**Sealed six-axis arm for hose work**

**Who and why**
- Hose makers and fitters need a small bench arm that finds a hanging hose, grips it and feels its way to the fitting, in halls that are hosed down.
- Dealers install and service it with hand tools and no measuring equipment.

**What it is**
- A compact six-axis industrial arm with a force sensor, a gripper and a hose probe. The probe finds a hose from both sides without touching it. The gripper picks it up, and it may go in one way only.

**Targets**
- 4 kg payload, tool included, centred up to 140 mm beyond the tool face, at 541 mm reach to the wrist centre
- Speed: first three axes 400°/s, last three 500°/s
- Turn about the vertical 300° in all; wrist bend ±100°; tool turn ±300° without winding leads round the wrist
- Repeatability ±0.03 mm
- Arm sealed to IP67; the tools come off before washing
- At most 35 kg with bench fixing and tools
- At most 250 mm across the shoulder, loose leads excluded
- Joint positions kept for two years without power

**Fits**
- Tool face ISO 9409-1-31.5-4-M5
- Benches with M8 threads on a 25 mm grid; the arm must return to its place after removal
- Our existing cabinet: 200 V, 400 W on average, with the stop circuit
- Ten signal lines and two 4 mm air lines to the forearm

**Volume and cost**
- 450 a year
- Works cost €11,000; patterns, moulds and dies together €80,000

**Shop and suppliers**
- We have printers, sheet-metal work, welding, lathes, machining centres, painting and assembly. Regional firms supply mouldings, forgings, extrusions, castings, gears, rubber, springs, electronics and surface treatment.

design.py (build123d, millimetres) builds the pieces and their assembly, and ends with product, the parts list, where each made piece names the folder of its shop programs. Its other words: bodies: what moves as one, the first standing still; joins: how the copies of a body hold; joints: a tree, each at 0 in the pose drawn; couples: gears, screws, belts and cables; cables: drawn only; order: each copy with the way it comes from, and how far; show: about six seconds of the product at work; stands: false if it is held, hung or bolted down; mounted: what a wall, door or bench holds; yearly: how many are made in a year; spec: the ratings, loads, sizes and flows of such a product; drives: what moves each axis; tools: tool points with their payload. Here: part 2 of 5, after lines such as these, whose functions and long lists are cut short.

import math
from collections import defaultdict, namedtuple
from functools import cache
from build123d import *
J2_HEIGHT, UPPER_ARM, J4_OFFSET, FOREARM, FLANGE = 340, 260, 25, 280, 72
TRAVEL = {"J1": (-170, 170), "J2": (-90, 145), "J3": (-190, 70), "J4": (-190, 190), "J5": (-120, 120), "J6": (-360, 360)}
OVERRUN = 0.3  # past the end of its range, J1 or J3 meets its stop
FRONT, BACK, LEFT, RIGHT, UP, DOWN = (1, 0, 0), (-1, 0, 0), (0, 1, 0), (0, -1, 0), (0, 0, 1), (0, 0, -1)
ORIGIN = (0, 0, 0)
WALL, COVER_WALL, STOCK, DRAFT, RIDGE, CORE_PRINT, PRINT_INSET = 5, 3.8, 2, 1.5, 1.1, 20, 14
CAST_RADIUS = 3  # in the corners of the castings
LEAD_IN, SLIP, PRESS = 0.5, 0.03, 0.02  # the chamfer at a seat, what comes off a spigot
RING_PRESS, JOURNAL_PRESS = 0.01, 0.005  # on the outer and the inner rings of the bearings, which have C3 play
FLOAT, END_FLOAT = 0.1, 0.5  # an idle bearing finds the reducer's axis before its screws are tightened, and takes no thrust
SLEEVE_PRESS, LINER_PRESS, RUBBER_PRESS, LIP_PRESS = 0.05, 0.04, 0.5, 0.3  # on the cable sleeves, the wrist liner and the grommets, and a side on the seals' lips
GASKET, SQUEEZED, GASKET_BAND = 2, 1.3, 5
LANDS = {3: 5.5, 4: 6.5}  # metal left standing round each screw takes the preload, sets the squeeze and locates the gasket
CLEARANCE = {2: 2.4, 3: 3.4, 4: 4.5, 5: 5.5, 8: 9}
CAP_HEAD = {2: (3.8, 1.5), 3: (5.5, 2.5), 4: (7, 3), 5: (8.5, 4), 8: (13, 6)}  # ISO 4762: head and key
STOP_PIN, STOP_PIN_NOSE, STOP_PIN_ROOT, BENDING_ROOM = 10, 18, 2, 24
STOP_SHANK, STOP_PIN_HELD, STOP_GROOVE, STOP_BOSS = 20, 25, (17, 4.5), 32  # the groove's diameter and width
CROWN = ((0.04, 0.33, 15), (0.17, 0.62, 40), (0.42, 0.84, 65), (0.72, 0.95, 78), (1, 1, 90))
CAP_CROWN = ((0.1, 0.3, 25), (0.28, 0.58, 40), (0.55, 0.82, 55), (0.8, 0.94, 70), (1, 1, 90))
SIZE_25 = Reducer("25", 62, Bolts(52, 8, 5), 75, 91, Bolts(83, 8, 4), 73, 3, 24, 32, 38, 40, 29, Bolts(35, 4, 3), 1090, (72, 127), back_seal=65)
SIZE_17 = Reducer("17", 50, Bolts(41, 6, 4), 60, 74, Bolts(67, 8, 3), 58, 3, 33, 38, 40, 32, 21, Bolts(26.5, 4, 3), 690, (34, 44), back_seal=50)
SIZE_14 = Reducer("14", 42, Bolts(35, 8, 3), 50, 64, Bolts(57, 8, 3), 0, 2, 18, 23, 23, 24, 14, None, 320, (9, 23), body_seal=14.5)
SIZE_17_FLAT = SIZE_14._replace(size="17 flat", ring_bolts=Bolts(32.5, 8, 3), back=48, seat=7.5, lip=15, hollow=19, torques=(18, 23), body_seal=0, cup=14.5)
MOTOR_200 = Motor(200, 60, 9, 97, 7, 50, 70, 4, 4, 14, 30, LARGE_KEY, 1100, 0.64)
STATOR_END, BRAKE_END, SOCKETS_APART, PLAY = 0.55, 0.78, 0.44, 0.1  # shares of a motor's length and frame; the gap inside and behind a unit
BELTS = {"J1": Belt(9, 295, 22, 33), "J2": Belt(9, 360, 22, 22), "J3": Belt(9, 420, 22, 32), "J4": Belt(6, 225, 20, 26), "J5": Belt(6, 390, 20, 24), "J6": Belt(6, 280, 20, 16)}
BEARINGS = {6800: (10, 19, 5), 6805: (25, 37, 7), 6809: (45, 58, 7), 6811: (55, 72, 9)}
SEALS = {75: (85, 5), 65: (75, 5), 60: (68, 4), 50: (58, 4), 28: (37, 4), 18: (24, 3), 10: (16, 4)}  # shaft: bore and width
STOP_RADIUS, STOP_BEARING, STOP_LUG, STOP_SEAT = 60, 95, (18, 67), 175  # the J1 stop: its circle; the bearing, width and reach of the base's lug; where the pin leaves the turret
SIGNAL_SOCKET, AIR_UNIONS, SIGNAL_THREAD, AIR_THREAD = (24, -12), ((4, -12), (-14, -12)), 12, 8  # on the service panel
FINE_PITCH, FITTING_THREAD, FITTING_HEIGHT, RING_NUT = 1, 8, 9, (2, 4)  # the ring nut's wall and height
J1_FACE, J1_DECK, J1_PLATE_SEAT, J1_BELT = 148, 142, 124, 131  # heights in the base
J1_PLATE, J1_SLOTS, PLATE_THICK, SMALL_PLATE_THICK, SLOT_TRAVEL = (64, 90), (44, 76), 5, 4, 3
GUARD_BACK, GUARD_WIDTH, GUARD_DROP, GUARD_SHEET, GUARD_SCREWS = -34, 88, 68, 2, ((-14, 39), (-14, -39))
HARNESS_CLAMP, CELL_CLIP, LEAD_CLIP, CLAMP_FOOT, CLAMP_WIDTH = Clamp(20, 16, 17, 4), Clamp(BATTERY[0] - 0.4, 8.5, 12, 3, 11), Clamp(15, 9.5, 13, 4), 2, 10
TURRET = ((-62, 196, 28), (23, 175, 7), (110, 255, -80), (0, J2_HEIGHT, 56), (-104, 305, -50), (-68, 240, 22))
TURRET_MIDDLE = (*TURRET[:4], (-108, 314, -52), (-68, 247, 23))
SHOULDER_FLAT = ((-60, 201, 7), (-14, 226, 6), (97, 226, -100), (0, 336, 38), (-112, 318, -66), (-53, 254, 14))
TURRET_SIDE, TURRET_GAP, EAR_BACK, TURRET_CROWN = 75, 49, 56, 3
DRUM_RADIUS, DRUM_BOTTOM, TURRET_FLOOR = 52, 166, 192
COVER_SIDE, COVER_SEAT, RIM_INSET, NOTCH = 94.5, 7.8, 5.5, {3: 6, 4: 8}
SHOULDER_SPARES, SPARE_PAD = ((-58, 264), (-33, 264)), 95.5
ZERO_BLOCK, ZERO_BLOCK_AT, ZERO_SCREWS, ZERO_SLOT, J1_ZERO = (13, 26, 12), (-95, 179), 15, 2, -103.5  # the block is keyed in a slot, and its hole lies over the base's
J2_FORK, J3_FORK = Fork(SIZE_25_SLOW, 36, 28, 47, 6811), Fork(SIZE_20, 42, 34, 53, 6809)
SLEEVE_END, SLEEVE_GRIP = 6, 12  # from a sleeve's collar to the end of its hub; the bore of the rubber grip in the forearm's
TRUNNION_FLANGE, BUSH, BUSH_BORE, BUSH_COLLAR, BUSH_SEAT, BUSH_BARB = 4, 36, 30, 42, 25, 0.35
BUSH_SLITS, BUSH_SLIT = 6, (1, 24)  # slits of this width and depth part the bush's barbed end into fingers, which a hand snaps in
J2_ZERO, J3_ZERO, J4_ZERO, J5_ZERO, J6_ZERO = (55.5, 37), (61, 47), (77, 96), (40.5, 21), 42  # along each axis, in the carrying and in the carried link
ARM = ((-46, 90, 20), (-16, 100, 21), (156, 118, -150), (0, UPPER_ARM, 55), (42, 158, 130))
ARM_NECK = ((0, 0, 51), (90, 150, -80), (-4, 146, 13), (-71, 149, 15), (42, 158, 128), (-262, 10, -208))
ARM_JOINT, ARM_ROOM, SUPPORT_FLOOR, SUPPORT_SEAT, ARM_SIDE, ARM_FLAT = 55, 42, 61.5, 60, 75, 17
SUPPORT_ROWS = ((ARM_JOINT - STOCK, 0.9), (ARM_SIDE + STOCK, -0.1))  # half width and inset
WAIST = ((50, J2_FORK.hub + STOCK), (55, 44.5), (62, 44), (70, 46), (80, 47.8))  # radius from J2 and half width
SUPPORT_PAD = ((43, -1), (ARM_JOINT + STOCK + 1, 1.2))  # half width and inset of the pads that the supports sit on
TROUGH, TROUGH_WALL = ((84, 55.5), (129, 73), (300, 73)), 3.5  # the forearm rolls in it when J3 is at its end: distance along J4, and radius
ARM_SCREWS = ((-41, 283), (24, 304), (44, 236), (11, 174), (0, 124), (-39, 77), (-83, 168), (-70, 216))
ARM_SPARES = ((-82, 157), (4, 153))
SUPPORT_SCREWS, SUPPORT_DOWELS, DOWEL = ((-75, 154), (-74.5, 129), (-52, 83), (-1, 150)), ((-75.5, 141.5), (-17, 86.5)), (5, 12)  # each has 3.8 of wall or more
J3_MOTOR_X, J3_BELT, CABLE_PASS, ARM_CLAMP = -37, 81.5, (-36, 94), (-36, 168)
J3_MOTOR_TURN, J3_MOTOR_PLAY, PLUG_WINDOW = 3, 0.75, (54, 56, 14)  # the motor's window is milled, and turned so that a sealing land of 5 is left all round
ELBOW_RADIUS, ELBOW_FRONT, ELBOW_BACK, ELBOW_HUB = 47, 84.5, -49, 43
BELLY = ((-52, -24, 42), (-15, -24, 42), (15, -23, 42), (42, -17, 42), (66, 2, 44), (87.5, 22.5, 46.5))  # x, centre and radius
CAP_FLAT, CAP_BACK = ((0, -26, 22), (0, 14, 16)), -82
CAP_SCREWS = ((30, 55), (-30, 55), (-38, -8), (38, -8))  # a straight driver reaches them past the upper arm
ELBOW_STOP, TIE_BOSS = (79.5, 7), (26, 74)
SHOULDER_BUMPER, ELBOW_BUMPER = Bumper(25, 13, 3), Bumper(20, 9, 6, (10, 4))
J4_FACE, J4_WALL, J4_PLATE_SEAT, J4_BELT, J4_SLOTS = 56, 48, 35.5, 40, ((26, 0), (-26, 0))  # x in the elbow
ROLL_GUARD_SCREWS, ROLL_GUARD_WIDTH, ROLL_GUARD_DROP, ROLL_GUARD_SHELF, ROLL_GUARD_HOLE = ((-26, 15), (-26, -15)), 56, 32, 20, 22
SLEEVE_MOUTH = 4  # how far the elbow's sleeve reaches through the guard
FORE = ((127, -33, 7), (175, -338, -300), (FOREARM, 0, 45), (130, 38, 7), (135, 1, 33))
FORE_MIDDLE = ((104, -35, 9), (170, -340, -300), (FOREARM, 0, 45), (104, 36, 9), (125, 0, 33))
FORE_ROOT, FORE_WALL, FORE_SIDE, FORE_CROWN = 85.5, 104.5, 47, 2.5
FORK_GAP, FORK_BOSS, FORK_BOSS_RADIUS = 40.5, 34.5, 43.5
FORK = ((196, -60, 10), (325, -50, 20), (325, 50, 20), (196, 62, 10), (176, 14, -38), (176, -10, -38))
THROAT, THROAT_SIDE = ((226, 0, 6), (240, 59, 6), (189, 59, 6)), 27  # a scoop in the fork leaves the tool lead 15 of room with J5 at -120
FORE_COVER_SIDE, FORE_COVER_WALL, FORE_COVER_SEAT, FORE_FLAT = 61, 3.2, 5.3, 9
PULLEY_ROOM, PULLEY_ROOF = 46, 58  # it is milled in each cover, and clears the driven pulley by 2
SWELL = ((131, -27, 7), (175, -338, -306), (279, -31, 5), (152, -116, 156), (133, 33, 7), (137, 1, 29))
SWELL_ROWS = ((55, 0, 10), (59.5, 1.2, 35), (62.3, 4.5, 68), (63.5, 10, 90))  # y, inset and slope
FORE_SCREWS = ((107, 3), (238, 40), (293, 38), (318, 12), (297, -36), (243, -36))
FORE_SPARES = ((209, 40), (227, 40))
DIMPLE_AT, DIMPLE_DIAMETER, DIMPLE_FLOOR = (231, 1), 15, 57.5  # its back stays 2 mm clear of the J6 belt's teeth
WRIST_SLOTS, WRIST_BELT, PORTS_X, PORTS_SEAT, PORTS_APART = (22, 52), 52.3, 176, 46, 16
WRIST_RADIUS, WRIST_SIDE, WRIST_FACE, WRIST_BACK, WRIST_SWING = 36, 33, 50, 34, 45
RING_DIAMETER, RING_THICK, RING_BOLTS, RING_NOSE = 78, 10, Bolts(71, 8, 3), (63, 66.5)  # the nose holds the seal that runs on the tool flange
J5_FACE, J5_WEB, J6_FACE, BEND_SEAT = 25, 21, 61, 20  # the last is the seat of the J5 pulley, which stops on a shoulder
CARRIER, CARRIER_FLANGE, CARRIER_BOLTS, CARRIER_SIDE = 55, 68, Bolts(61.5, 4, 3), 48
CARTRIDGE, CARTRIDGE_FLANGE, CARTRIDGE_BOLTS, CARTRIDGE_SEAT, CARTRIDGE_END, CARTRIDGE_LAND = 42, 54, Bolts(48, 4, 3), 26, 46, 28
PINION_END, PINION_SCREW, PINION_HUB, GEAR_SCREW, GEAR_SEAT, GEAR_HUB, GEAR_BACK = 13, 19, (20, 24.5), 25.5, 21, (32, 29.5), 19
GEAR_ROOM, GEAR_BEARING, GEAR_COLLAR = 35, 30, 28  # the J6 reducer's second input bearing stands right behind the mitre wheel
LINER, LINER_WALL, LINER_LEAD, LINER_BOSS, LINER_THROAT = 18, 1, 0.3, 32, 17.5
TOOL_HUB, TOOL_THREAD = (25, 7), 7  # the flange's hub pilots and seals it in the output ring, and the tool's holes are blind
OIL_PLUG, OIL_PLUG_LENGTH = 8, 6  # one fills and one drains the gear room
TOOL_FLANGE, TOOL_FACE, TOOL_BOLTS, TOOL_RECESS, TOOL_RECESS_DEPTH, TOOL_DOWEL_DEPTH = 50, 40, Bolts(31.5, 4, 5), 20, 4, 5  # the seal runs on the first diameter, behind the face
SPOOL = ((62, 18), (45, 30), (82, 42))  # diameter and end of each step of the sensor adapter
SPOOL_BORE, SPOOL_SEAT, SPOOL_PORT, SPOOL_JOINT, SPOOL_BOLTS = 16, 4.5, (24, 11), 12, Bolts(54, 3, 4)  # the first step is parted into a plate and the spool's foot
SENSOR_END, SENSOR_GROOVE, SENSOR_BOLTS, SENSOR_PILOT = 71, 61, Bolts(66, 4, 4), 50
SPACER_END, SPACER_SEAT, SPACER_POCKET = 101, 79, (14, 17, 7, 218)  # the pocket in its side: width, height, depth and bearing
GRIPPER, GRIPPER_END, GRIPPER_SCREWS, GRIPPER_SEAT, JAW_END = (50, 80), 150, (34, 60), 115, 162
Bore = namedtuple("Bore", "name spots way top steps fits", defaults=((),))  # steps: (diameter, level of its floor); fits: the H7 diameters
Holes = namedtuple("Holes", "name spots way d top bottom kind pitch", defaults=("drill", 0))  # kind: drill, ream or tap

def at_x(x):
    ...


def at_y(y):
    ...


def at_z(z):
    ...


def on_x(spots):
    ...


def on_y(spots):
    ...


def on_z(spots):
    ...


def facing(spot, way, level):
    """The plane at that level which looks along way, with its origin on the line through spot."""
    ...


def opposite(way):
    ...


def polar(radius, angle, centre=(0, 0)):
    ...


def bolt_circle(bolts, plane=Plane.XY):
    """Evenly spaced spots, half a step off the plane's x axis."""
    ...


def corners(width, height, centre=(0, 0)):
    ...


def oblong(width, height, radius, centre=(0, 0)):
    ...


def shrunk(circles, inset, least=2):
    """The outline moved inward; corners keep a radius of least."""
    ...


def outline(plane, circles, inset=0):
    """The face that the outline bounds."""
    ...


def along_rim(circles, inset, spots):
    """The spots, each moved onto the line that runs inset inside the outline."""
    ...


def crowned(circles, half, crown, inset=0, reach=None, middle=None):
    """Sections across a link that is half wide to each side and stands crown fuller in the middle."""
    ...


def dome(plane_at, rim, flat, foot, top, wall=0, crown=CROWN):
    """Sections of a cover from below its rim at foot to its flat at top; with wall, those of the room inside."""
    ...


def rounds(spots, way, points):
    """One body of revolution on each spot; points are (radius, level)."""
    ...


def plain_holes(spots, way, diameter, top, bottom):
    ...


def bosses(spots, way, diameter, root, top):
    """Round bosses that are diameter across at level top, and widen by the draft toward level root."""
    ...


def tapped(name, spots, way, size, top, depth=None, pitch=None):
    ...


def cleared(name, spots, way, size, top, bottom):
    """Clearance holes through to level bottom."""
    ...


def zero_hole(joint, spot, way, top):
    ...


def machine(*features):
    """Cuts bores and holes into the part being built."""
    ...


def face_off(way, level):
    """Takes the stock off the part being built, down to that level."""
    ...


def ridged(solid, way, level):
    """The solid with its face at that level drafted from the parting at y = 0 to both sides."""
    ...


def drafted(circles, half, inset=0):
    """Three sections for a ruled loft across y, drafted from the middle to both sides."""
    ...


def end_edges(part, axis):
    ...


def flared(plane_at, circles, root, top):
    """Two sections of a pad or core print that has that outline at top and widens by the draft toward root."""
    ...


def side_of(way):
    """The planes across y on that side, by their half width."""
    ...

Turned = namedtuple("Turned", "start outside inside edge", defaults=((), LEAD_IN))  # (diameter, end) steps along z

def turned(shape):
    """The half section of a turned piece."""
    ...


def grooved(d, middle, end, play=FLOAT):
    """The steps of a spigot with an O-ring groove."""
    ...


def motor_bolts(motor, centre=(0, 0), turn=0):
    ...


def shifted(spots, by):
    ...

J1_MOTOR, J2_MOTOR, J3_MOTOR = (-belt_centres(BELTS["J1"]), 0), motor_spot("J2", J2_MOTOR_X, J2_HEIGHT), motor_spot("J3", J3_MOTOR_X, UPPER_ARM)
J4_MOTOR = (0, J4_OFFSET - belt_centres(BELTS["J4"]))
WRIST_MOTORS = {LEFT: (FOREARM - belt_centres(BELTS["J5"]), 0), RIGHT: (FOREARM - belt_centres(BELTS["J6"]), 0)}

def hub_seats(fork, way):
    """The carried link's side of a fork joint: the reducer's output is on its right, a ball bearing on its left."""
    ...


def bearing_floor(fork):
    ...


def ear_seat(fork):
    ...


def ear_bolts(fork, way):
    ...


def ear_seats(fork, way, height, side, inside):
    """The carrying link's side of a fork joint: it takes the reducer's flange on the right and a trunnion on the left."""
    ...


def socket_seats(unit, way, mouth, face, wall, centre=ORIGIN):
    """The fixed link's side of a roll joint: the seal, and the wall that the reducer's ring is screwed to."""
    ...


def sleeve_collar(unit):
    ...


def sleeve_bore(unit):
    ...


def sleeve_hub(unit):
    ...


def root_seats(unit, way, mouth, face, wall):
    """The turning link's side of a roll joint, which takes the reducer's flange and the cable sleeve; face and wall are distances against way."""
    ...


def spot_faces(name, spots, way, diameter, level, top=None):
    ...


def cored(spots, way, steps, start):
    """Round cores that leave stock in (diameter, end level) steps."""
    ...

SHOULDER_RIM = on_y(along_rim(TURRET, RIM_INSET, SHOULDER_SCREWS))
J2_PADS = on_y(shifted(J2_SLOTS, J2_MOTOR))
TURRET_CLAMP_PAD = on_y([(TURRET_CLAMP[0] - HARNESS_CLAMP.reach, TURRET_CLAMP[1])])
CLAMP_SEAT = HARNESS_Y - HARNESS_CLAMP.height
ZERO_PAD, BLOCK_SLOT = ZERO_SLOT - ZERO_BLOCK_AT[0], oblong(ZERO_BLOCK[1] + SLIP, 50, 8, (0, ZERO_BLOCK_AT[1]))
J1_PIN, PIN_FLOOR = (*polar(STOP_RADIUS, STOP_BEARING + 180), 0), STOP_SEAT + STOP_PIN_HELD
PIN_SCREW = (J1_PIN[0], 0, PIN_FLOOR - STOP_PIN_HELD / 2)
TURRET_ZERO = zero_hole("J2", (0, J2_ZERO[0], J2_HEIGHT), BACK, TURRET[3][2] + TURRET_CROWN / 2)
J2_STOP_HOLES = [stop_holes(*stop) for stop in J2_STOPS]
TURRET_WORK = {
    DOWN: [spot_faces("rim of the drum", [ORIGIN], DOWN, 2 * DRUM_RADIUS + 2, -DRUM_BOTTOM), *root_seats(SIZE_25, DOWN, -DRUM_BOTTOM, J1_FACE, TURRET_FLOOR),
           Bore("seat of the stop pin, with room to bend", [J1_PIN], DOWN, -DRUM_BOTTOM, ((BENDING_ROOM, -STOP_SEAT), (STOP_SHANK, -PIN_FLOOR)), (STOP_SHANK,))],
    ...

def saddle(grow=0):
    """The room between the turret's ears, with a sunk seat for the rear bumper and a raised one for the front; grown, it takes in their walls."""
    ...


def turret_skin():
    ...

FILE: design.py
@cache
def turret_core():
    unit, seat = SIZE_25, ear_seat(J2_FORK)
    with BuildPart() as bulkhead:
        extrude(outline(at_y(1 - EAR_BACK), oblong(160, 110, 5, (-25, 215))), amount=-WALL)
        extrude(outline(at_y(-TURRET_SIDE), oblong(63, 63, 10.5, J2_MOTOR)), amount=-40, mode=Mode.SUBTRACT)
    with BuildPart() as core:
        loft(crowned(TURRET, TURRET_SIDE, TURRET_CROWN, WALL, TURRET_SIDE + CORE_PRINT, TURRET_MIDDLE))
        add(bosses([ORIGIN], UP, 2 * (DRUM_RADIUS - WALL - 1), TURRET_FLOOR - 5, 236))
        add(saddle(WALL), mode=Mode.SUBTRACT)
        add(bulkhead.part, mode=Mode.SUBTRACT)
        add(bosses([ORIGIN], UP, 2 * DRUM_RADIUS + 1, DRUM_BOTTOM, TURRET_FLOOR), mode=Mode.SUBTRACT)
        add(rounds([J1_PIN], UP, [(0, DRUM_BOTTOM), (BENDING_ROOM / 2 + 6, DRUM_BOTTOM), (BENDING_ROOM / 2 + 6, STOP_SEAT + WALL), (STOP_BOSS / 2, STOP_SEAT + WALL + 2), (STOP_BOSS / 2, PIN_FLOOR - 3),
                                  (STOP_SHANK / 2 + 1, PIN_FLOOR + WALL), (0, PIN_FLOOR + WALL)]), mode=Mode.SUBTRACT)
        add(bosses([PIN_SCREW], RIGHT, 10, STOP_RADIUS, TURRET_SIDE + STOCK + 1), mode=Mode.SUBTRACT)
        for way, pads, level in ((RIGHT, J2_PADS, seat), (LEFT, TURRET_CLAMP_PAD, CLAMP_SEAT)):
            add(bosses(on_y([(0, J2_HEIGHT)]), way, 108, TURRET_GAP + 3, seat + STOCK), mode=Mode.SUBTRACT)
            add(bosses(pads, way, 12, TURRET_GAP - 1, level + STOCK), mode=Mode.SUBTRACT)
            add(bosses(SHOULDER_RIM, way, 10, TURRET_GAP + 3, TURRET_SIDE + STOCK + 1), mode=Mode.SUBTRACT)
            add(cored(on_y([(0, J2_HEIGHT)]), way, ((unit.body, TURRET_SIDE),), TURRET_GAP - 5))
        add(saddle())
        add(cored([ORIGIN], DOWN, ((unit.hollow + 1, STOCK - J1_FACE - unit.length), (unit.back, STOCK - J1_FACE - unit.lip), (unit.flange + 1, CORE_PRINT - DRUM_BOTTOM)), -TURRET_FLOOR - 5))
    return core.part


def make_turret():
    with BuildPart() as turret:
        add(turret_skin())
        add(turret_core(), mode=Mode.SUBTRACT)
        for way in (LEFT, RIGHT):
            face_off(way, TURRET_SIDE)
        extrude(outline(at_x(ZERO_BLOCK_AT[0]), BLOCK_SLOT), amount=-10, mode=Mode.SUBTRACT)
        machine(*J2_STOP_HOLES, TURRET_ZERO, *(feature for work in TURRET_WORK.values() for feature in work))
    return turret.part


# ================================================================ upper arm and its side supports
ARM_RIM = on_y(along_rim(ARM, RIM_INSET, ARM_SCREWS))
ARM_CLAMP_PAD = on_y([(ARM_CLAMP[0] - HARNESS_CLAMP.reach, ARM_CLAMP[1])])
ARM_WORK = {way: [spot_faces("face of the hub", [ORIGIN], way, 2 * WAIST[0][0] + 6, J2_FORK.hub), *hub_seats(J2_FORK, way),
                  tapped("support screws", on_y(SUPPORT_SCREWS), way, 5, ARM_JOINT),
                  Holes("support dowels", on_y(SUPPORT_DOWELS), way, DOWEL[0] - PRESS, ARM_JOINT, ARM_JOINT - 7, "ream")] for way in (LEFT, RIGHT)}
J3_MOTOR_BOLTS = on_y(motor_bolts(MOTOR_200, J3_MOTOR, J3_MOTOR_TURN))
# The motor passes the right window; its plugs are reached through the left one, from under the left cover.
J3_MOTOR_WINDOW = tuple((*polar((MOTOR_200.frame / 2 - MOTOR_200.corner) * math.sqrt(2), 45 + J3_MOTOR_TURN + 90 * k, J3_MOTOR), MOTOR_200.corner + J3_MOTOR_PLAY) for k in range(4))
J3_PLUG_WINDOW, J3_WINDOW_FLOOR = oblong(*PLUG_WINDOW, J3_MOTOR), ARM_ROOM - 2
ARM_ZERO, SUPPORT_ZERO = zero_hole("J2", (0, J2_ZERO[1], 0), BACK, 54), zero_hole("J3", (0, J3_ZERO[0], 0), UP, UPPER_ARM + ARM[3][2] - 1)


def support_dowels(way):
    return Holes("dowels", on_y(SUPPORT_DOWELS), opposite(way), DOWEL[0] + PRESS, -ARM_JOINT, -ARM_JOINT - 7, "ream")


def support_work(way):
    work = [*ear_seats(J3_FORK, way, UPPER_ARM, ARM_SIDE, ARM_JOINT), tapped("cover screws", ARM_RIM, way, 4, ARM_SIDE),
            spot_faces("seats of the joint screws", on_y(SUPPORT_SCREWS), way, 10, SUPPORT_SEAT, ARM_SIDE), cleared("joint screws", on_y(SUPPORT_SCREWS), way, 5, SUPPORT_SEAT, ARM_JOINT)]
    if way == LEFT:
        return [*work, spot_faces("pad of the clamp", ARM_CLAMP_PAD, way, 14, CLAMP_SEAT), tapped("clamp screw", ARM_CLAMP_PAD, way, 4, CLAMP_SEAT, 5.2)]
    return [*work, spot_faces("seats of the motor screws", J3_MOTOR_BOLTS, way, 12, SUPPORT_SEAT, ARM_SIDE), Holes("motor screws, with play to tension the belt", J3_MOTOR_BOLTS, way, CLEARANCE[5], SUPPORT_SEAT, ARM_JOINT - 0.5)]


@cache
def waist(grow=0):
    """The two scoops that narrow the upper arm between the turret's ears."""
    curve = [(r, 0, y - grow) for r, y in WAIST]
    rest = [curve[-1], (UPPER_ARM, 0, curve[-1][2]), (UPPER_ARM, 0, 70), (0, 0, 70), (0, 0, curve[0][2]), curve[0]]
    scoop = Solid.revolve(Face(Wire([Edge.make_spline(curve), *Wire.make_polygon(rest, close=False).edges()])), 360, Axis.Z)
    return [scoop.moved(Location(Plane(ORIGIN, x_dir=DOWN, z_dir=way))) for way in (LEFT, RIGHT)]


def trough(grow=0):
    """The core of the hollow in the front of the upper arm; grown, it takes in the wall behind it."""
    (start, _), (end, _) = TROUGH[0], TROUGH[-1]
    with BuildPart() as hollow:
        add(rounds([ORIGIN], FRONT, [(0, start - grow), *[(radius + grow, along - grow / 2) for along, radius in TROUGH], (0, end)]))
        if not grow:
            loft(drafted(oblong(end - start - 8, 60, 3, ((start + end) / 2, -62)), TURRET_GAP), ruled=True, mode=Mode.INTERSECT)
    return Pos(0, 0, UPPER_ARM) * Rot(0, TRAVEL["J3"][1] + OVERRUN, 0) * Pos(0, 0, J4_OFFSET) * hollow.part


@cache
def arm_skin():
    with BuildPart() as scoops:
        add(waist())
        for way in (LEFT, RIGHT):
            loft([outline(side_of(way)(y), ARM, inset) for y, inset in SUPPORT_PAD], ruled=True, mode=Mode.SUBTRACT)
    with BuildPart() as skin:
        loft(crowned(ARM_NECK, ARM_JOINT, 3, 0.5, ARM_JOINT + STOCK))
        add(scoops.part, mode=Mode.SUBTRACT)
    return skin.part


@cache
def arm_core():
    fork, unit, end = J2_FORK, J2_FORK.reducer, ARM_JOINT + CORE_PRINT
    with BuildPart() as core:
        loft(crowned(ARM_NECK, ARM_JOINT, 3, WALL + 0.5, ARM_ROOM))
        fillet(end_edges(core, Axis.Y), CAST_RADIUS)
        add(waist(WALL), mode=Mode.SUBTRACT)
        for way, inside in ((RIGHT, fork.web - STOCK), (LEFT, bearing_floor(fork) - 4)):
            add(rounds([ORIGIN], way, [(0, inside), (49, inside), (53, fork.hub), (0, fork.hub)]), mode=Mode.SUBTRACT)
            loft(flared(side_of(way), shrunk(J3_MOTOR_WINDOW, STOCK + 0.5) if way == RIGHT else J3_PLUG_WINDOW, ARM_ROOM - 6, end), ruled=True)
        add(bosses(on_y([CABLE_PASS]), LEFT, 22, ARM_ROOM - 12, end - 2))
        add(cored([ORIGIN], RIGHT, ((unit.shaft + 2, fork.face + 2 + STOCK), (unit.body + 2, fork.hub + CORE_PRINT)), fork.web - 6))
        add(cored([ORIGIN], LEFT, ((BEARINGS[fork.bearing][1] - 5, fork.hub + CORE_PRINT),), bearing_floor(fork) - 8))
        add(trough(TROUGH_WALL), mode=Mode.SUBTRACT)
        add(trough())
    return core.part


def make_upper_arm():
    with BuildPart() as arm:
        add(arm_skin())
        add(arm_core(), mode=Mode.SUBTRACT)
        for way in (LEFT, RIGHT):
            face_off(way, ARM_JOINT)
            machine(*ARM_WORK[way])
        extrude(outline(at_y(-J3_WINDOW_FLOOR), J3_MOTOR_WINDOW), amount=ARM_JOINT - J3_WINDOW_FLOOR, dir=RIGHT, mode=Mode.SUBTRACT)
        machine(ARM_ZERO)
    return arm.part


@cache
def support_skin(way):
    with BuildPart() as skin:
        loft([outline(side_of(way)(y), ARM, inset) for y, inset in SUPPORT_ROWS], ruled=True)
    return skin.part


@cache
def support_core(way):
    side, rim, back = side_of(way), ARM_SIDE + STOCK, ARM_JOINT - STOCK
    openings = [(0, UPPER_ARM, J3_FORK.reducer.body - 2 * STOCK - 1), (*J3_MOTOR, MOTOR_200.pilot + 3.5) if way == RIGHT else (CABLE_PASS[0], CABLE_PASS[1] + 2, 25)]
    with BuildPart() as core:
        loft([outline(side(SUPPORT_FLOOR), ARM, WALL + 0.6), outline(side(rim + 1), ARM, WALL - 0.2)], ruled=True)
        fillet(core.faces().sort_by(Axis(ORIGIN, way))[0].edges(), CAST_RADIUS)
        if way == LEFT:
            loft(flared(side, J3_PLUG_WINDOW, SUPPORT_FLOOR + CAST_RADIUS, back - 1), ruled=True)
        add(bosses(on_y([(0, UPPER_ARM)]), way, 106, back, ear_seat(J3_FORK) + STOCK), mode=Mode.SUBTRACT)
        add(bosses(ARM_RIM, way, 10, back, rim + 2), mode=Mode.SUBTRACT)
        if way == LEFT:
            add(bosses(ARM_CLAMP_PAD, way, 12, back, CLAMP_SEAT + STOCK), mode=Mode.SUBTRACT)
        for x, z, diameter in openings:
            add(bosses(on_y([(x, z)]), opposite(way), diameter, -ear_seat(J3_FORK) - STOCK - 1, 1 - back))
        loft(flared(side, shrunk(ARM, PRINT_INSET), rim, rim + CORE_PRINT), ruled=True)
    return core.part


def make_support(way):
    with BuildPart() as support:
        add(support_skin(way))
        add(support_core(way), mode=Mode.SUBTRACT)
        face_off(way, ARM_SIDE)
        face_off(opposite(way), -ARM_JOINT)
        machine(*support_work(way), support_dowels(way), *[SUPPORT_ZERO] * (way == LEFT))
    return support.part


def make_right_support():
    return make_support(RIGHT)


def make_left_support():
    return make_support(LEFT)


# ================================================================ elbow housing
def elbow_section(_, centre, radius):
    return (0, centre, radius), (0, J4_OFFSET, ELBOW_RADIUS)


CAP = elbow_section(*BELLY[0])
CAP_RIM = on_x(along_rim(CAP, RIM_INSET, CAP_SCREWS))
J4_AXIS, J4_PADS = (0, 0, J4_OFFSET), on_x(shifted(J4_SLOTS, J4_MOTOR))
TIE_SCREW = tapped("cable tie mount", on_z([(TIE_BOSS[0], 0)]), UP, 4, TIE_BOSS[1], 5)
GUARD_PADS = on_x([(v, J4_OFFSET - u) for u, v in ROLL_GUARD_SCREWS])
J4_PAD_SCREWS = tapped("motor plate and guard screws", J4_PADS + GUARD_PADS, BACK, 4, -J4_PLATE_SEAT, 8.5)
NOSE_FACE, SPIGOT_FLOOR = spot_faces("nose", [J4_AXIS], FRONT, 2 * ELBOW_RADIUS + 6, ELBOW_FRONT, ELBOW_FRONT + 4), J3_FORK.hub - ELBOW_BUMPER.spigot[1]
ELBOW_ZEROS = zero_hole("J3", (0, J3_ZERO[1], 0), UP, ARM[3][2]), zero_hole("J4", (J4_ZERO[0], 0, 0), UP, J4_OFFSET + ELBOW_RADIUS)
ELBOW_WORK = {
    FRONT: socket_seats(SIZE_17, FRONT, ELBOW_FRONT, J4_FACE, J4_WALL, J4_AXIS),
    BACK: [spot_faces("seats of the ring screws", bolt_circle(SIZE_17.ring_bolts, facing(J4_AXIS, FRONT, 0)), BACK, 9, -J4_WALL),
           spot_faces("pads of the motor plate", [(x, y, z + k * SLOT_TRAVEL) for x, y, z in J4_PADS for k in (-1, 0, 1)], BACK, 11, -J4_PLATE_SEAT),
           spot_faces("pads of the guard", GUARD_PADS, BACK, 13, -J4_PLATE_SEAT), tapped("cap screws", CAP_RIM, BACK, 4, -ELBOW_BACK)],
    RIGHT: [*hub_seats(J3_FORK, RIGHT), spot_faces("seat of the bumper's spigot", on_y([ELBOW_STOP]), RIGHT, ELBOW_BUMPER.spigot[0], SPIGOT_FLOOR, J3_FORK.hub),
            tapped("bumper screw", on_y([ELBOW_STOP]), RIGHT, 4, SPIGOT_FLOOR)],
    LEFT: hub_seats(J3_FORK, LEFT)}


@cache
def elbow_skin():
    with BuildPart() as skin:
        belly = Solid.make_loft([outline(at_x(row[0]), elbow_section(*row)).outer_wire() for row in BELLY])
        add(ridged(ridged(belly, FRONT, ELBOW_FRONT + STOCK + 0.8), BACK, STOCK + 0.8 - ELBOW_BACK))
        for way in (LEFT, RIGHT):
            add(bosses([ORIGIN], way, 2 * ELBOW_HUB, 10, J3_FORK.hub + STOCK))
        add(bosses(on_y([ELBOW_STOP]), RIGHT, ELBOW_BUMPER.diameter - 1, 0, J3_FORK.hub + STOCK))
        loft(flared(at_y, oblong(12, 20, 3, (0, ARM[3][2] - 10.3)), 30, J3_FORK.hub + STOCK), ruled=True)
        add(bosses(on_z([(TIE_BOSS[0], 0)]), UP, 11, 66, TIE_BOSS[1]))
    return skin.part


@cache
def elbow_core():
    fork, unit, wall = J3_FORK, J3_FORK.reducer, J4_WALL - STOCK
    with BuildPart() as core:
        loft([outline(at_x(row[0]), elbow_section(*row), WALL) for row in BELLY])
        extrude(outline(at_x(ELBOW_BACK), CAP, PRINT_INSET), amount=-CORE_PRINT)
        split(bisect_by=at_x(J4_WALL + STOCK), keep=Keep.BOTTOM)
        add(rounds([J4_AXIS], FRONT, [(0, wall), (44, wall), (46, J4_FACE + 2), (0, J4_FACE + 2)]), mode=Mode.SUBTRACT)
        for way, inside in ((RIGHT, fork.web - STOCK), (LEFT, bearing_floor(fork) - 4)):
            add(bosses([ORIGIN], opposite(way), 2 * ELBOW_HUB - 10, -fork.hub, -inside), mode=Mode.SUBTRACT)
        for _, y, z in J4_PADS:
            extrude(outline(at_x(J4_PLATE_SEAT - STOCK), oblong(24, 11, 5, (y + math.copysign(7, y), z))), amount=30, mode=Mode.SUBTRACT)
        add(bosses(GUARD_PADS, BACK, 11, -J4_FACE, STOCK - J4_PLATE_SEAT), mode=Mode.SUBTRACT)
        add(bosses(CAP_RIM, BACK, 10, -ELBOW_BACK - 12, STOCK + 1 - ELBOW_BACK), mode=Mode.SUBTRACT)
        add(bosses(TIE_SCREW.spots, DOWN, 14, -TIE_BOSS[1], 11 - TIE_BOSS[1]), mode=Mode.SUBTRACT)
        add(cored([ORIGIN], RIGHT, ((unit.shaft + 2, fork.face + 2 + STOCK), (unit.body + 2, fork.hub + CORE_PRINT)), fork.web - 6))
        add(cored([ORIGIN], LEFT, ((BEARINGS[fork.bearing][1] - 5, fork.hub + CORE_PRINT),), bearing_floor(fork) - 8))
        add(cored([J4_AXIS], FRONT, ((SIZE_17.shaft + 1.5, J4_FACE + 2 + STOCK), (SIZE_17.body + 2, ELBOW_FRONT + CORE_PRINT)), wall - 4))
    return core.part


def make_elbow_housing():
    with BuildPart() as elbow:
        add(elbow_skin())
        add(elbow_core(), mode=Mode.SUBTRACT)
        for way, level in ((BACK, -ELBOW_BACK), (LEFT, J3_FORK.hub), (RIGHT, J3_FORK.hub)):
            face_off(way, level)
        machine(NOSE_FACE, *(feature for work in ELBOW_WORK.values() for feature in work), TIE_SCREW, J4_PAD_SCREWS, *ELBOW_ZEROS)
    return elbow.part


# ================================================================ forearm
FORE_RIM = on_y(along_rim(FORE, RIM_INSET, FORE_SCREWS))
J5_AXIS, TINE_SEAT, TINE_ZERO = (FOREARM, 0, 0), J5_FACE + SIZE_14.seat, (FOREARM, J5_ZERO[0], 0)
WRIST_PADS = {way: on_y(corners(*WRIST_SLOTS, motor)) for way, motor in WRIST_MOTORS.items()}
SIGNAL_PORT, AIR_PORTS = on_z([(PORTS_X, 0)]), on_z([(PORTS_X, PORTS_APART), (PORTS_X, -PORTS_APART)])


def tine_work(way, flange, pilot, bolts):
    return [Bore("flange seat and pilot", [J5_AXIS], way, FORE_SIDE, ((flange + 1, TINE_SEAT), (pilot, FORK_BOSS - 1)), (pilot,)),
            tapped("flange screws", bolt_circle(bolts, Plane.XZ.shift_origin(J5_AXIS)), way, 3, TINE_SEAT, 5.8), tapped("cover screws", FORE_RIM, way, 3, FORE_SIDE, 8.5),
            spot_faces("pads of the motor plate", WRIST_PADS[way], way, 14, TINE_SEAT, FORE_SIDE), tapped("motor plate screws", WRIST_PADS[way], way, 3, TINE_SEAT, 7)]


FOREARM_WORK = {
    BACK: root_seats(SIZE_17, BACK, -FORE_ROOT, J4_FACE, FORE_WALL),
    LEFT: tine_work(LEFT, SIZE_14.flange, SIZE_14.body, SIZE_14.flange_bolts),
    RIGHT: tine_work(RIGHT, CARRIER_FLANGE, CARRIER, CARRIER_BOLTS),
    UP: [spot_faces("seat of the signal socket", SIGNAL_PORT, UP, 18, PORTS_SEAT), spot_faces("seats of the air unions", AIR_PORTS, UP, 15, PORTS_SEAT),
         tapped("signal socket", SIGNAL_PORT, UP, SIGNAL_THREAD, PORTS_SEAT, 10, FINE_PITCH), tapped("air unions", AIR_PORTS, UP, AIR_THREAD, PORTS_SEAT, 10, FINE_PITCH),
         zero_hole("J4", (J4_ZERO[1], 0, 0), UP, ELBOW_RADIUS), spot_faces("land of the zeroing hole", [TINE_ZERO], UP, 8, FORK_BOSS_RADIUS - 1, PORTS_SEAT), zero_hole("J5", TINE_ZERO, UP, FORK_BOSS_RADIUS - 1)]}


def throat(grow=0):
    """The scoop for the tool lead, in the top of the fork; grown, it takes in the wall behind it."""
    with BuildPart() as hollow:
        loft(drafted(THROAT, THROAT_SIDE + grow, -grow), ruled=True)
        fillet(end_edges(hollow, Axis.Y), 4 + grow)
    return hollow.part


@cache
def tine_gap(grow=0):
    """The room between the forearm's tines; grown, it takes in the tines and the wall behind them."""
    with BuildPart() as gap:
        loft(drafted(FORK, 75, -grow + 0.9) if grow else drafted(FORK, FORK_GAP), ruled=True)
        if not grow:
            fillet(end_edges(gap, Axis.Y), 6)
            for way in (LEFT, RIGHT):
                add(bosses([J5_AXIS], opposite(way), 2 * FORK_BOSS_RADIUS, -FORE_SIDE, -FORK_BOSS), mode=Mode.SUBTRACT)
        add(throat(grow))
    return gap.part

@cache
def forearm_skin():
    with BuildPart() as skin:
        loft(crowned(FORE, FORE_SIDE, FORE_CROWN, reach=FORE_SIDE + STOCK, middle=FORE_MIDDLE))
        add(ridged(*rounds([ORIGIN], FRONT, [(0, 80), (ELBOW_RADIUS - 0.3, 80), (ELBOW_RADIUS - 0.3, 100), (36, 122), (0, 122)]), BACK, STOCK + 0.8 - FORE_ROOT))
    return skin.part


@cache
def forearm_core():
    unit, end = SIZE_17, FORE_SIDE + CORE_PRINT
    with BuildPart() as core:
        loft(crowned(FORE, FORE_SIDE, FORE_CROWN, WALL, FORE_SIDE + STOCK + 1, FORE_MIDDLE))
        split(bisect_by=at_x(FORE_WALL), keep=Keep.TOP)
        add(tine_gap(WALL), mode=Mode.SUBTRACT)
        extrude(outline(at_z(PORTS_SEAT - 7), oblong(20, 48, 9, (PORTS_X, 0))), amount=10, mode=Mode.SUBTRACT)
        for way, pilot in ((LEFT, SIZE_14.body), (RIGHT, CARRIER)):
            add(bosses(FORE_RIM[:1], way, 10, FORE_SIDE - 11, FORE_SIDE + STOCK + 1), mode=Mode.SUBTRACT)
            for x, _, z in WRIST_PADS[way]:
                extrude(outline(at_y(way[1] * (TINE_SEAT + STOCK)), oblong(9, 24, 4, (x, z + math.copysign(7.5, z)))), amount=12, dir=opposite(way), mode=Mode.SUBTRACT)
            add(cored([J5_AXIS], way, ((pilot, FORE_SIDE + STOCK + 1),), FORK_BOSS - 4))
            loft(flared(side_of(way), oblong(50, 34, 10, WRIST_MOTORS[LEFT]), FORE_SIDE, end), ruled=True)
        add(tine_gap())
        add(cored([ORIGIN], BACK, ((40, -J4_FACE - unit.length - 6), (unit.hollow + 1, STOCK - J4_FACE - unit.lip), (unit.flange + 1, CORE_PRINT - FORE_ROOT)), -FORE_WALL - 4))
    return core.part


def make_forearm():
    with BuildPart() as forearm:
        add(forearm_skin())
        add(forearm_core(), mode=Mode.SUBTRACT)
        for way, level in ((BACK, -FORE_ROOT), (LEFT, FORE_SIDE), (RIGHT, FORE_SIDE)):
            face_off(way, level)
        machine(*(feature for work in FOREARM_WORK.values() for feature in work))
    return forearm.part


# ================================================================ wrist housing
J6_SEAT, J6_BACK = J6_FACE - SIZE_17_FLAT.lip, J6_FACE - SIZE_17_FLAT.length
WRIST_JIG = [*[tapped("oil plug", [ORIGIN], way, OIL_PLUG, WRIST_RADIUS, 11, FINE_PITCH) for way in (UP, DOWN)],
             zero_hole("J5", (0, J5_ZERO[1], 0), UP, WRIST_RADIUS - 0.5), zero_hole("J6", (J6_ZERO, 0, 0), UP, RING_DIAMETER / 2)]
WRIST_WORK = {
    LEFT: [spot_faces("side", [ORIGIN], LEFT, 2 * WRIST_SWING, WRIST_SIDE, RING_DIAMETER / 2),
           Bore("seal seat and output pilot", [ORIGIN], LEFT, WRIST_SIDE, ((SEALS[50][0], WRIST_SIDE - SEALS[50][1]), (SIZE_14.body + 2, J5_FACE + 1.5), (SIZE_14.ring, J5_FACE)), (SEALS[50][0], SIZE_14.ring)),
           cleared("output screws", bolt_circle(SIZE_14.ring_bolts, Plane.XZ), LEFT, 3, J5_FACE, J5_WEB)],
    RIGHT: [spot_faces("side", [ORIGIN], RIGHT, 2 * WRIST_SWING, WRIST_SIDE, RING_DIAMETER / 2),
            Bore("cartridge seat and web", [ORIGIN], RIGHT, WRIST_SIDE, ((CARTRIDGE_FLANGE + 1, CARTRIDGE_SEAT), (CARTRIDGE, CARTRIDGE_SEAT - 6), (CARTRIDGE - 0.6, -J5_WEB)), (CARTRIDGE,)),
            tapped("cartridge screws", bolt_circle(CARTRIDGE_BOLTS, Plane.XZ), RIGHT, 3, CARTRIDGE_SEAT, 7)],
    FRONT: [Bore("reducer pilot, bearing seat and gear room", [ORIGIN], FRONT, WRIST_FACE,
                 ((SIZE_17_FLAT.flange, J6_SEAT), (SIZE_17_FLAT.back + 0.5, J6_BACK - 0.5), (BEARINGS[6805][1], GEAR_BEARING), (GEAR_ROOM, 10)), (SIZE_17_FLAT.flange, BEARINGS[6805][1])),
            tapped("reducer screws", bolt_circle(SIZE_17_FLAT.flange_bolts, Plane.YZ), FRONT, 3, J6_SEAT, 7.5), tapped("ring screws", bolt_circle(RING_BOLTS, Plane.YZ), FRONT, 3, WRIST_FACE, 5)],
    BACK: [Bore("liner seal", [ORIGIN], BACK, WRIST_RADIUS, ((LINER_BOSS, WRIST_BACK), (SEALS[LINER][0], WRIST_BACK - SEALS[LINER][1]), (LINER + 1, LINER_THROAT)), (SEALS[LINER][0],))]}


@cache
def wrist_skin():
    nose, side = RING_DIAMETER / 2, WRIST_SIDE + STOCK
    with BuildPart() as skin:
        add(ridged(*rounds([ORIGIN], FRONT, [(0, 5), (26, 5), (nose, 38), (nose, 55), (0, 55)]), FRONT, WRIST_FACE + STOCK + 0.8))
        add(rounds([ORIGIN], LEFT, [(0, -side), (WRIST_RADIUS - 1, -side), (WRIST_RADIUS, 0), (WRIST_RADIUS - 1, side), (0, side)]))
    return skin.part


@cache
def wrist_core():
    with BuildPart() as core:
        add(rounds([ORIGIN], LEFT, [(0, -15), (27, -15), (28, 0), (27, 15), (18, 15), (18, J5_WEB - STOCK), (0, J5_WEB - STOCK)]))
        add(bosses([ORIGIN], FRONT, LINER_BOSS, -WRIST_RADIUS, STOCK + 0.5 - CARTRIDGE / 2), mode=Mode.SUBTRACT)
        add(cored([ORIGIN], RIGHT, ((CARTRIDGE, WRIST_SIDE + CORE_PRINT),), 10))
        add(cored([ORIGIN], FRONT, ((GEAR_ROOM, WRIST_FACE + CORE_PRINT),), 14))
    return core.part


def make_wrist_housing():
    with BuildPart() as wrist:
        add(wrist_skin())
        add(wrist_core(), mode=Mode.SUBTRACT)
        face_off(FRONT, WRIST_FACE)
        machine(*(feature for work in WRIST_WORK.values() for feature in work), *WRIST_JIG)
    return wrist.part


# ================================================================ covers: the right one is drawn, the left one is its mirror image
Cover = namedtuple("Cover", "way rim flat foot top wall spots size seat spares crown", defaults=((), CROWN))
SHOULDER_COVER = Cover(RIGHT, TURRET, SHOULDER_FLAT, TURRET_SIDE, COVER_SIDE, COVER_WALL, tuple(SHOULDER_RIM), 4, COVER_SEAT)
ARM_COVER = Cover(RIGHT, ARM, shrunk(ARM, ARM_FLAT), ARM_SIDE, COVER_SIDE, COVER_WALL, tuple(ARM_RIM), 4, COVER_SEAT, tuple(on_y(along_rim(ARM, RIM_INSET + 1, ARM_SPARES))))
FOREARM_COVER = Cover(RIGHT, FORE, shrunk(FORE, FORE_FLAT), FORE_SIDE, FORE_COVER_SIDE, FORE_COVER_WALL, tuple(FORE_RIM), 3, FORE_COVER_SEAT, tuple(on_y(along_rim(FORE, RIM_INSET, FORE_SPARES))))
ELBOW_CAP = Cover(BACK, CAP, CAP_FLAT, -ELBOW_BACK, -CAP_BACK, COVER_WALL, tuple(CAP_RIM), 4, COVER_SEAT, crown=CAP_CROWN)


def cover_planes(cover):
    return side_of(RIGHT) if cover.way == RIGHT else lambda level: at_x(-level)


def notches(cover):
    """Each screw sits in a notch that is open to the rim: (a point outside, the screw's spot)."""
    rim = outline(cover_planes(cover)(0), cover.rim).outer_wire()
    return [(spot + (rim.closest_points(Vertex(*spot))[0] - spot).normalized() * 2.2 * RIM_INSET, spot) for spot in map(Vector, cover.spots)]


def pulley_room(way):
    return Bore("room for the driven pulley", [J5_AXIS], opposite(way), STOCK - PULLEY_ROOF, ((PULLEY_ROOM, -PULLEY_ROOF),))


def cover_work(cover, way):
    work = [cleared("screws", cover.spots, way, cover.size, cover.foot + cover.seat, cover.foot)]
    if cover.spares:
        land = cover.foot + (cover.top - cover.foot) * 0.7
        work += [spot_faces("seats for accessories", cover.spares, way, NOTCH[cover.size] + 2, land, cover.top), tapped("accessory screws", cover.spares, way, cover.size, land, cover.size + 2)]
    if cover == SHOULDER_COVER:
        work += [spot_faces("pads for accessories", on_y(SHOULDER_SPARES), way, 14, SPARE_PAD), tapped("accessory screws", on_y(SHOULDER_SPARES), way, 4, SPARE_PAD, 5.1)]
    return work


@cache
def cover_skin(cover):
    planes = cover_planes(cover)
    with BuildPart() as skin:
        loft(dome(planes, cover.rim, cover.flat, cover.foot, cover.top, crown=cover.crown))
        if cover == FOREARM_COVER:
            loft([outline(planes(y), SWELL, inset) for y, inset, _ in SWELL_ROWS])
            dimple = [(0, DIMPLE_FLOOR), (DIMPLE_DIAMETER / 2 - 2, DIMPLE_FLOOR), (DIMPLE_DIAMETER / 2 - 0.5, DIMPLE_FLOOR + 1.5), (DIMPLE_DIAMETER / 2 + 1, cover.top + 5), (0, cover.top + 5)]
            add(rounds(on_y([DIMPLE_AT]), RIGHT, dimple), mode=Mode.SUBTRACT)
        if cover == SHOULDER_COVER:
            add(bosses(on_y(SHOULDER_SPARES), RIGHT, 11, cover.top - 2, SPARE_PAD + 1))
    return skin.part


@cache
def cover_core(cover):
    planes, inward, rim = cover_planes(cover), opposite(cover.way), cover.foot - STOCK
    with BuildPart() as core:
        loft(dome(planes, cover.rim, cover.flat, cover.foot, cover.top, cover.wall, cover.crown))
        if cover == FOREARM_COVER:
            loft([outline(planes(y - polar(cover.wall, slope)[1]), SWELL, inset + cover.wall) for y, inset, slope in SWELL_ROWS])
            back = [(0, DIMPLE_FLOOR - cover.wall), (DIMPLE_DIAMETER / 2 - 1, DIMPLE_FLOOR - cover.wall), (DIMPLE_DIAMETER / 2 + 2.5, DIMPLE_FLOOR + 0.5), (DIMPLE_DIAMETER / 2 + 4, cover.top + 5), (0, cover.top + 5)]
            add(rounds(on_y([DIMPLE_AT]), RIGHT, back), mode=Mode.SUBTRACT)
            add(bosses([J5_AXIS], inward, PULLEY_ROOM - 2, -cover.top - 5, STOCK - PULLEY_ROOF), mode=Mode.SUBTRACT)
        if cover == SHOULDER_COVER:
            add(bosses(on_y(SHOULDER_SPARES), inward, 10, -cover.top, 8.2 - SPARE_PAD), mode=Mode.SUBTRACT)
        bridges = [tuple((Vector(a) + Vector(b)) / 2) for a in cover.spots for b in cover.spares if math.dist(a, b) < PRINT_INSET]
        add(bosses([*cover.spots, *cover.spares, *bridges], inward, CAP_HEAD[cover.size][0] + 4.5, -cover.top, 2 - rim), mode=Mode.SUBTRACT)
        loft(flared(planes, shrunk(cover.rim, PRINT_INSET), rim, rim - CORE_PRINT), ruled=True)
    return core.part


@cache
def make_cover(cover, way):
    with BuildPart() as shell:
        if way == cover.way:
            add(cover_skin(cover))
            add(cover_core(cover), mode=Mode.SUBTRACT)
            face_off(opposite(way), -cover.foot - SQUEEZED)
            add(plain_holes(cover.spots, way, LANDS[cover.size], cover.foot + SQUEEZED, cover.foot))
            for outside, spot in notches(cover):
                with BuildSketch(Plane(facing(spot, way, cover.foot + cover.seat).origin, x_dir=outside - spot, z_dir=way)):
                    SlotCenterPoint((RIM_INSET, 0), (0, 0), NOTCH[cover.size])
                extrude(amount=cover.top - cover.foot, mode=Mode.SUBTRACT)
            machine(*cover_work(cover, way), *[pulley_room(way)] * (cover == FOREARM_COVER))
        else:
            mirror(make_cover(cover, cover.way), about=Plane.XZ)
    return shell.part


def make_right_shoulder_cover():
    return make_cover(SHOULDER_COVER, RIGHT)


def make_left_shoulder_cover():
    return make_cover(SHOULDER_COVER, LEFT)


def make_right_arm_cover():
    return make_cover(ARM_COVER, RIGHT)


def make_left_arm_cover():
    return make_cover(ARM_COVER, LEFT)


def make_right_forearm_cover():
    return make_cover(FOREARM_COVER, RIGHT)


def make_left_forearm_cover():
    return make_cover(FOREARM_COVER, LEFT)


def make_elbow_cap():
    return make_cover(ELBOW_CAP, BACK)


# ================================================================ turned pieces
Round = namedtuple("Round", "shape work", defaults=((),))


def ring_holes(name, bolts, top, bottom):
    return cleared(name, bolt_circle(bolts), UP, bolts.size, top, bottom)


@cache
def make_round(piece):
    with BuildPart() as part:
        revolve(turned(piece.shape), Axis.Z)
        machine(*piece.work)
    return part.part


def frozen(*work):
    return tuple(feature._replace(spots=tuple(feature.spots)) for feature in work)


def groove_level(fork):
    return ear_seat(fork) - 4


def trunnion(fork):
    """The idle side of a fork joint, from its journal out: the bearing, the land for the seal, an O-ring and the flange."""
    unit, (bore, _, width), start, seat = fork.reducer, BEARINGS[fork.bearing], bearing_floor(fork), ear_seat(fork)
    top = seat + TRUNNION_FLANGE
    outside = (bore + JOURNAL_PRESS, start + width + END_FLOAT), (bore + 5, start + width + 1.5), *grooved(unit.body, groove_level(fork), seat), (unit.flange, top)
    return Round(Turned(start, outside, ((BUSH + 2, top - BUSH_SEAT), (BUSH, top))), frozen(ring_holes("flange screws", ear_bolts(fork, LEFT), top, seat)))


def sleeve(unit, length):
    """It keeps the cables off the fast wave generator, which it clears by 1 mm: its hub is pressed into the link, and its collar is trapped behind the reducer."""
    return Round(Turned(-length, ((unit.hollow - 2, 0), (sleeve_collar(unit), 2), (sleeve_hub(unit) + SLEEVE_PRESS, SLEEVE_END)), ((sleeve_bore(unit), SLEEVE_END),), 0.3))


SHOULDER_TRUNNION, ELBOW_TRUNNION = trunnion(J2_FORK), trunnion(J3_FORK)
CABLE_BUSH = Round(Turned(-BUSH_SEAT - 3, ((BUSH + 2 * BUSH_BARB, -BUSH_SEAT - PLAY), (BUSH - SLIP, 0), (BUSH_COLLAR, 2)), ((BUSH_BORE, 2),)))
BASE_SLEEVE = sleeve(SIZE_25, J1_FACE + SIZE_25.length - J1_PLATE_SEAT + 4)
ELBOW_SLEEVE = sleeve(SIZE_17, J4_FACE + SIZE_17.length - J4_PLATE_SEAT + GUARD_SHEET + SLEEVE_MOUTH)

# The J6 pinion runs on the J5 axis; levels are distances from the middle of the wrist.
PINION_BORE, PINION_SEAT, PINION_WIDE = BEARINGS[6800]
PINION_BEARINGS = CARTRIDGE_SEAT - 0.5, CARTRIDGE_END - PINION_WIDE
IDLE_BEARING, CARRIER_GROOVE = CARTRIDGE_END - BEARINGS[6805][2], TINE_SEAT - 3.5
WRIST_PULLEY = WRIST_BELT - BELTS["J5"].width / 2 - 0.5, WRIST_BELT + BELTS["J5"].width / 2 + 0.5
CARTRIDGE_GROOVE, PINION_SEAL = CARTRIDGE_SEAT - 2.6, PINION_BEARINGS[1] - 1
CARTRIDGE_PIECE = Round(
    Turned(CARTRIDGE_SEAT - 5, (*grooved(CARTRIDGE, CARTRIDGE_GROOVE, CARTRIDGE_SEAT, SLIP), (CARTRIDGE_FLANGE, CARTRIDGE_SEAT + 4), (CARTRIDGE_LAND, IDLE_BEARING - END_FLOAT),
                                (BEARINGS[6805][0] + JOURNAL_PRESS, CARTRIDGE_END)),
           ((PINION_HUB[0] + 4, PINION_BEARINGS[0]), (PINION_SEAT - RING_PRESS, PINION_BEARINGS[0] + PINION_WIDE), (PINION_SEAT - 5, PINION_SEAL - SEALS[PINION_BORE][1]),
            (SEALS[PINION_BORE][0], PINION_BEARINGS[1]), (PINION_SEAT - RING_PRESS, CARTRIDGE_END)), 0.3),
    frozen(ring_holes("flange screws", CARTRIDGE_BOLTS, CARTRIDGE_SEAT + 4, CARTRIDGE_SEAT)))
CARRIER_PIECE = Round(
    Turned(FORK_BOSS, (*grooved(CARRIER, CARRIER_GROOVE, TINE_SEAT), (CARRIER_FLANGE, CARRIER_SIDE)), ((BEARINGS[6805][1] - RING_PRESS, CARTRIDGE_END), (BEARINGS[6805][1] - 4, CARRIER_SIDE))),
    frozen(ring_holes("flange screws", CARRIER_BOLTS, CARRIER_SIDE, TINE_SEAT)))
PINION_SHAFT = Round(Turned(PINION_END, ((PINION_BORE + JOURNAL_PRESS, CARTRIDGE_END), (PINION_BORE + 2.5, WRIST_PULLEY[0]), (PINION_BORE - SLIP, WRIST_PULLEY[1])), edge=0.3))
PINION_KEYS = PINION_SCREW, WRIST_BELT
STOP_GROOVE_ENDS = (STOP_PIN_HELD - STOP_GROOVE[1]) / 2, (STOP_PIN_HELD + STOP_GROOVE[1]) / 2
STOP_PIN_PIECE = Turned(0, ((STOP_SHANK - SLIP, STOP_GROOVE_ENDS[0]), (STOP_GROOVE[0], STOP_GROOVE_ENDS[1]), (STOP_SHANK - SLIP, STOP_PIN_HELD), (STOP_PIN, STOP_PIN_HELD + STOP_PIN_NOSE)))

# The J6 reducer's flange stands half in the housing and half in the ring, and pilots both; the ring clears the heads of its screws.
RING_END, RING_ROOF = WRIST_FACE + RING_THICK, J6_FACE - SIZE_17_FLAT.seat + SIZE_17_FLAT.flange_bolts.size + 0.5
WRIST_RING = Round(
    Turned(WRIST_FACE, ((RING_DIAMETER, RING_END), RING_NOSE), ((SIZE_17_FLAT.flange, RING_ROOF), (TOOL_FLANGE + 2, RING_NOSE[1] - SEALS[TOOL_FLANGE][1]), (SEALS[TOOL_FLANGE][0], RING_NOSE[1]))),
    frozen(ring_holes("screws", RING_BOLTS, RING_END, WRIST_FACE)))
LINER_BACK, LINER_FRONT = -FLANGE - WRIST_BACK - 2, -TOOL_RECESS_DEPTH - 1
LINER_PIECE = Round(Turned(LINER_BACK, ((LINER, LINER_FRONT),), ((LINER - 2 * LINER_WALL, LINER_FRONT),), 0))
FLANGE_BACK, FLANGE_SEAT, TOOL_DOWEL = J6_FACE - FLANGE, -5, on_z([(TOOL_BOLTS.circle / 2, 0)])
HUB_GROOVE = FLANGE_BACK - TOOL_HUB[1] / 2
TOOL_FLANGE_PIECE = Round(
    Turned(FLANGE_BACK - TOOL_HUB[1], (*grooved(TOOL_HUB[0], HUB_GROOVE, FLANGE_BACK, SLIP), (TOOL_FLANGE, FLANGE_SEAT), (TOOL_FACE, 0)),
           ((LINER - LINER_PRESS, LINER_FRONT), (LINER - 2 * LINER_WALL, -TOOL_RECESS_DEPTH), (TOOL_RECESS, 0))),
    frozen(spot_faces("counterbores", bolt_circle(SIZE_17_FLAT.ring_bolts), UP, 6, FLANGE_SEAT, 0), ring_holes("output screws", SIZE_17_FLAT.ring_bolts, FLANGE_SEAT, FLANGE_BACK),
           tapped("tool screws", bolt_circle(TOOL_BOLTS), UP, TOOL_BOLTS.size, 0, TOOL_THREAD), Holes("tool dowel", TOOL_DOWEL, UP, DOWEL[0], 0, -TOOL_DOWEL_DEPTH, "ream")))

SPOOL_END, SENSOR_DIAMETER = SPOOL[-1][1], SPOOL[-1][0]
SENSOR_TOOL_SCREWS = on_z([polar(SENSOR_BOLTS.circle / 2, k * 90) for k in range(SENSOR_BOLTS.count)])
SPOOL_SCREWS, SPOOL_PILOT = on_z([polar(SPOOL_BOLTS.circle / 2, 95 + k * 360 / SPOOL_BOLTS.count) for k in range(SPOOL_BOLTS.count)]), 42
ADAPTER_PLATE = Round(
    Turned(0.5 - TOOL_RECESS_DEPTH, ((TOOL_RECESS - SLIP, 0), (SPOOL[0][0], SPOOL_JOINT)), ((SPOOL_BORE, SPOOL_JOINT - 2), (SPOOL_PILOT, SPOOL_JOINT))),
    frozen(Bore("counterbores", bolt_circle(TOOL_BOLTS), UP, SPOOL_JOINT - 2, ((10, SPOOL_SEAT),)), ring_holes("tool screws", TOOL_BOLTS, SPOOL_SEAT, 0),
           tapped("spool screws", SPOOL_SCREWS, UP, SPOOL_BOLTS.size, SPOOL_JOINT), Holes("dowel", TOOL_DOWEL, UP, DOWEL[0] - PRESS, SPOOL_JOINT - 2, -0.5, "ream")))
SENSOR_ADAPTER = Round(
    Turned(SPOOL_JOINT - 1.5, ((SPOOL_PILOT - SLIP, SPOOL_JOINT), *SPOOL), ((SPOOL_BORE, SPOOL_END - 4), (SENSOR_PILOT, SPOOL_END))),
    frozen(spot_faces("ways of the screws", SPOOL_SCREWS, UP, 8, SPOOL[1][1] - 0.5, SPOOL_END), cleared("plate screws", SPOOL_SCREWS, UP, SPOOL_BOLTS.size, SPOOL[0][1], SPOOL_JOINT),
           tapped("sensor screws", bolt_circle(SENSOR_BOLTS), UP, 4, SPOOL_END), Holes("cable port", [(0, 0, SPOOL_PORT[0])], RIGHT, SPOOL_PORT[1], SPOOL[1][0] / 2, 2)))
GRIPPER_SPACER = Round(
    Turned(SENSOR_END - 3, ((SENSOR_PILOT - SLIP, SENSOR_END), (SENSOR_DIAMETER, SPACER_END)), ((SENSOR_PILOT - 6, SPACER_END),)),
    frozen(spot_faces("counterbores", SENSOR_TOOL_SCREWS, UP, 8, SPACER_SEAT, SPACER_END), cleared("sensor screws", SENSOR_TOOL_SCREWS, UP, 4, SPACER_SEAT, SENSOR_END),
           tapped("gripper screws", on_z(corners(*GRIPPER_SCREWS)), UP, 4, SPACER_END)))


def make_shoulder_trunnion():
    return make_round(SHOULDER_TRUNNION)


def make_elbow_trunnion():
    return make_round(ELBOW_TRUNNION)


@cache
def make_cable_bush():
    with BuildPart() as bush:
        add(make_round(CABLE_BUSH))
        with BuildSketch(at_z(CABLE_BUSH.shape.start)):
            with PolarLocations(BUSH / 2, BUSH_SLITS):
                Rectangle(BUSH_COLLAR - BUSH_BORE, BUSH_SLIT[0])
        extrude(amount=BUSH_SLIT[1], mode=Mode.SUBTRACT)
    return bush.part


def make_base_sleeve():
    return make_round(BASE_SLEEVE)


def make_elbow_sleeve():
    return make_round(ELBOW_SLEEVE)


def make_pinion_cartridge():
    return make_round(CARTRIDGE_PIECE)


def make_bearing_carrier():
    return make_round(CARRIER_PIECE)


def make_wrist_ring():
    return make_round(WRIST_RING)


def make_tool_flange():
    return make_round(TOOL_FLANGE_PIECE)


def make_sensor_adapter():
    return make_round(SENSOR_ADAPTER)


def make_adapter_plate():
    return make_round(ADAPTER_PLATE)


def make_stop_pin():
    with BuildPart() as pin:
        revolve(turned(STOP_PIN_PIECE), Axis.Z)
        fillet(pin.edges().filter_by(GeomType.CIRCLE).filter_by_position(Axis.Z, STOP_PIN_HELD - 0.1, STOP_PIN_HELD + 0.1).sort_by(SortBy.RADIUS)[0], STOP_PIN_ROOT)
    return pin.part


def spacer_pocket(inset=0):
    wide, high, deep, bearing = SPACER_POCKET
    return Rot(0, 0, bearing) * outline(at_x(SENSOR_DIAMETER / 2 - deep), oblong(wide - 2 * inset, high - 2 * inset, 3, (0, (SENSOR_END + SPACER_END) / 2)))
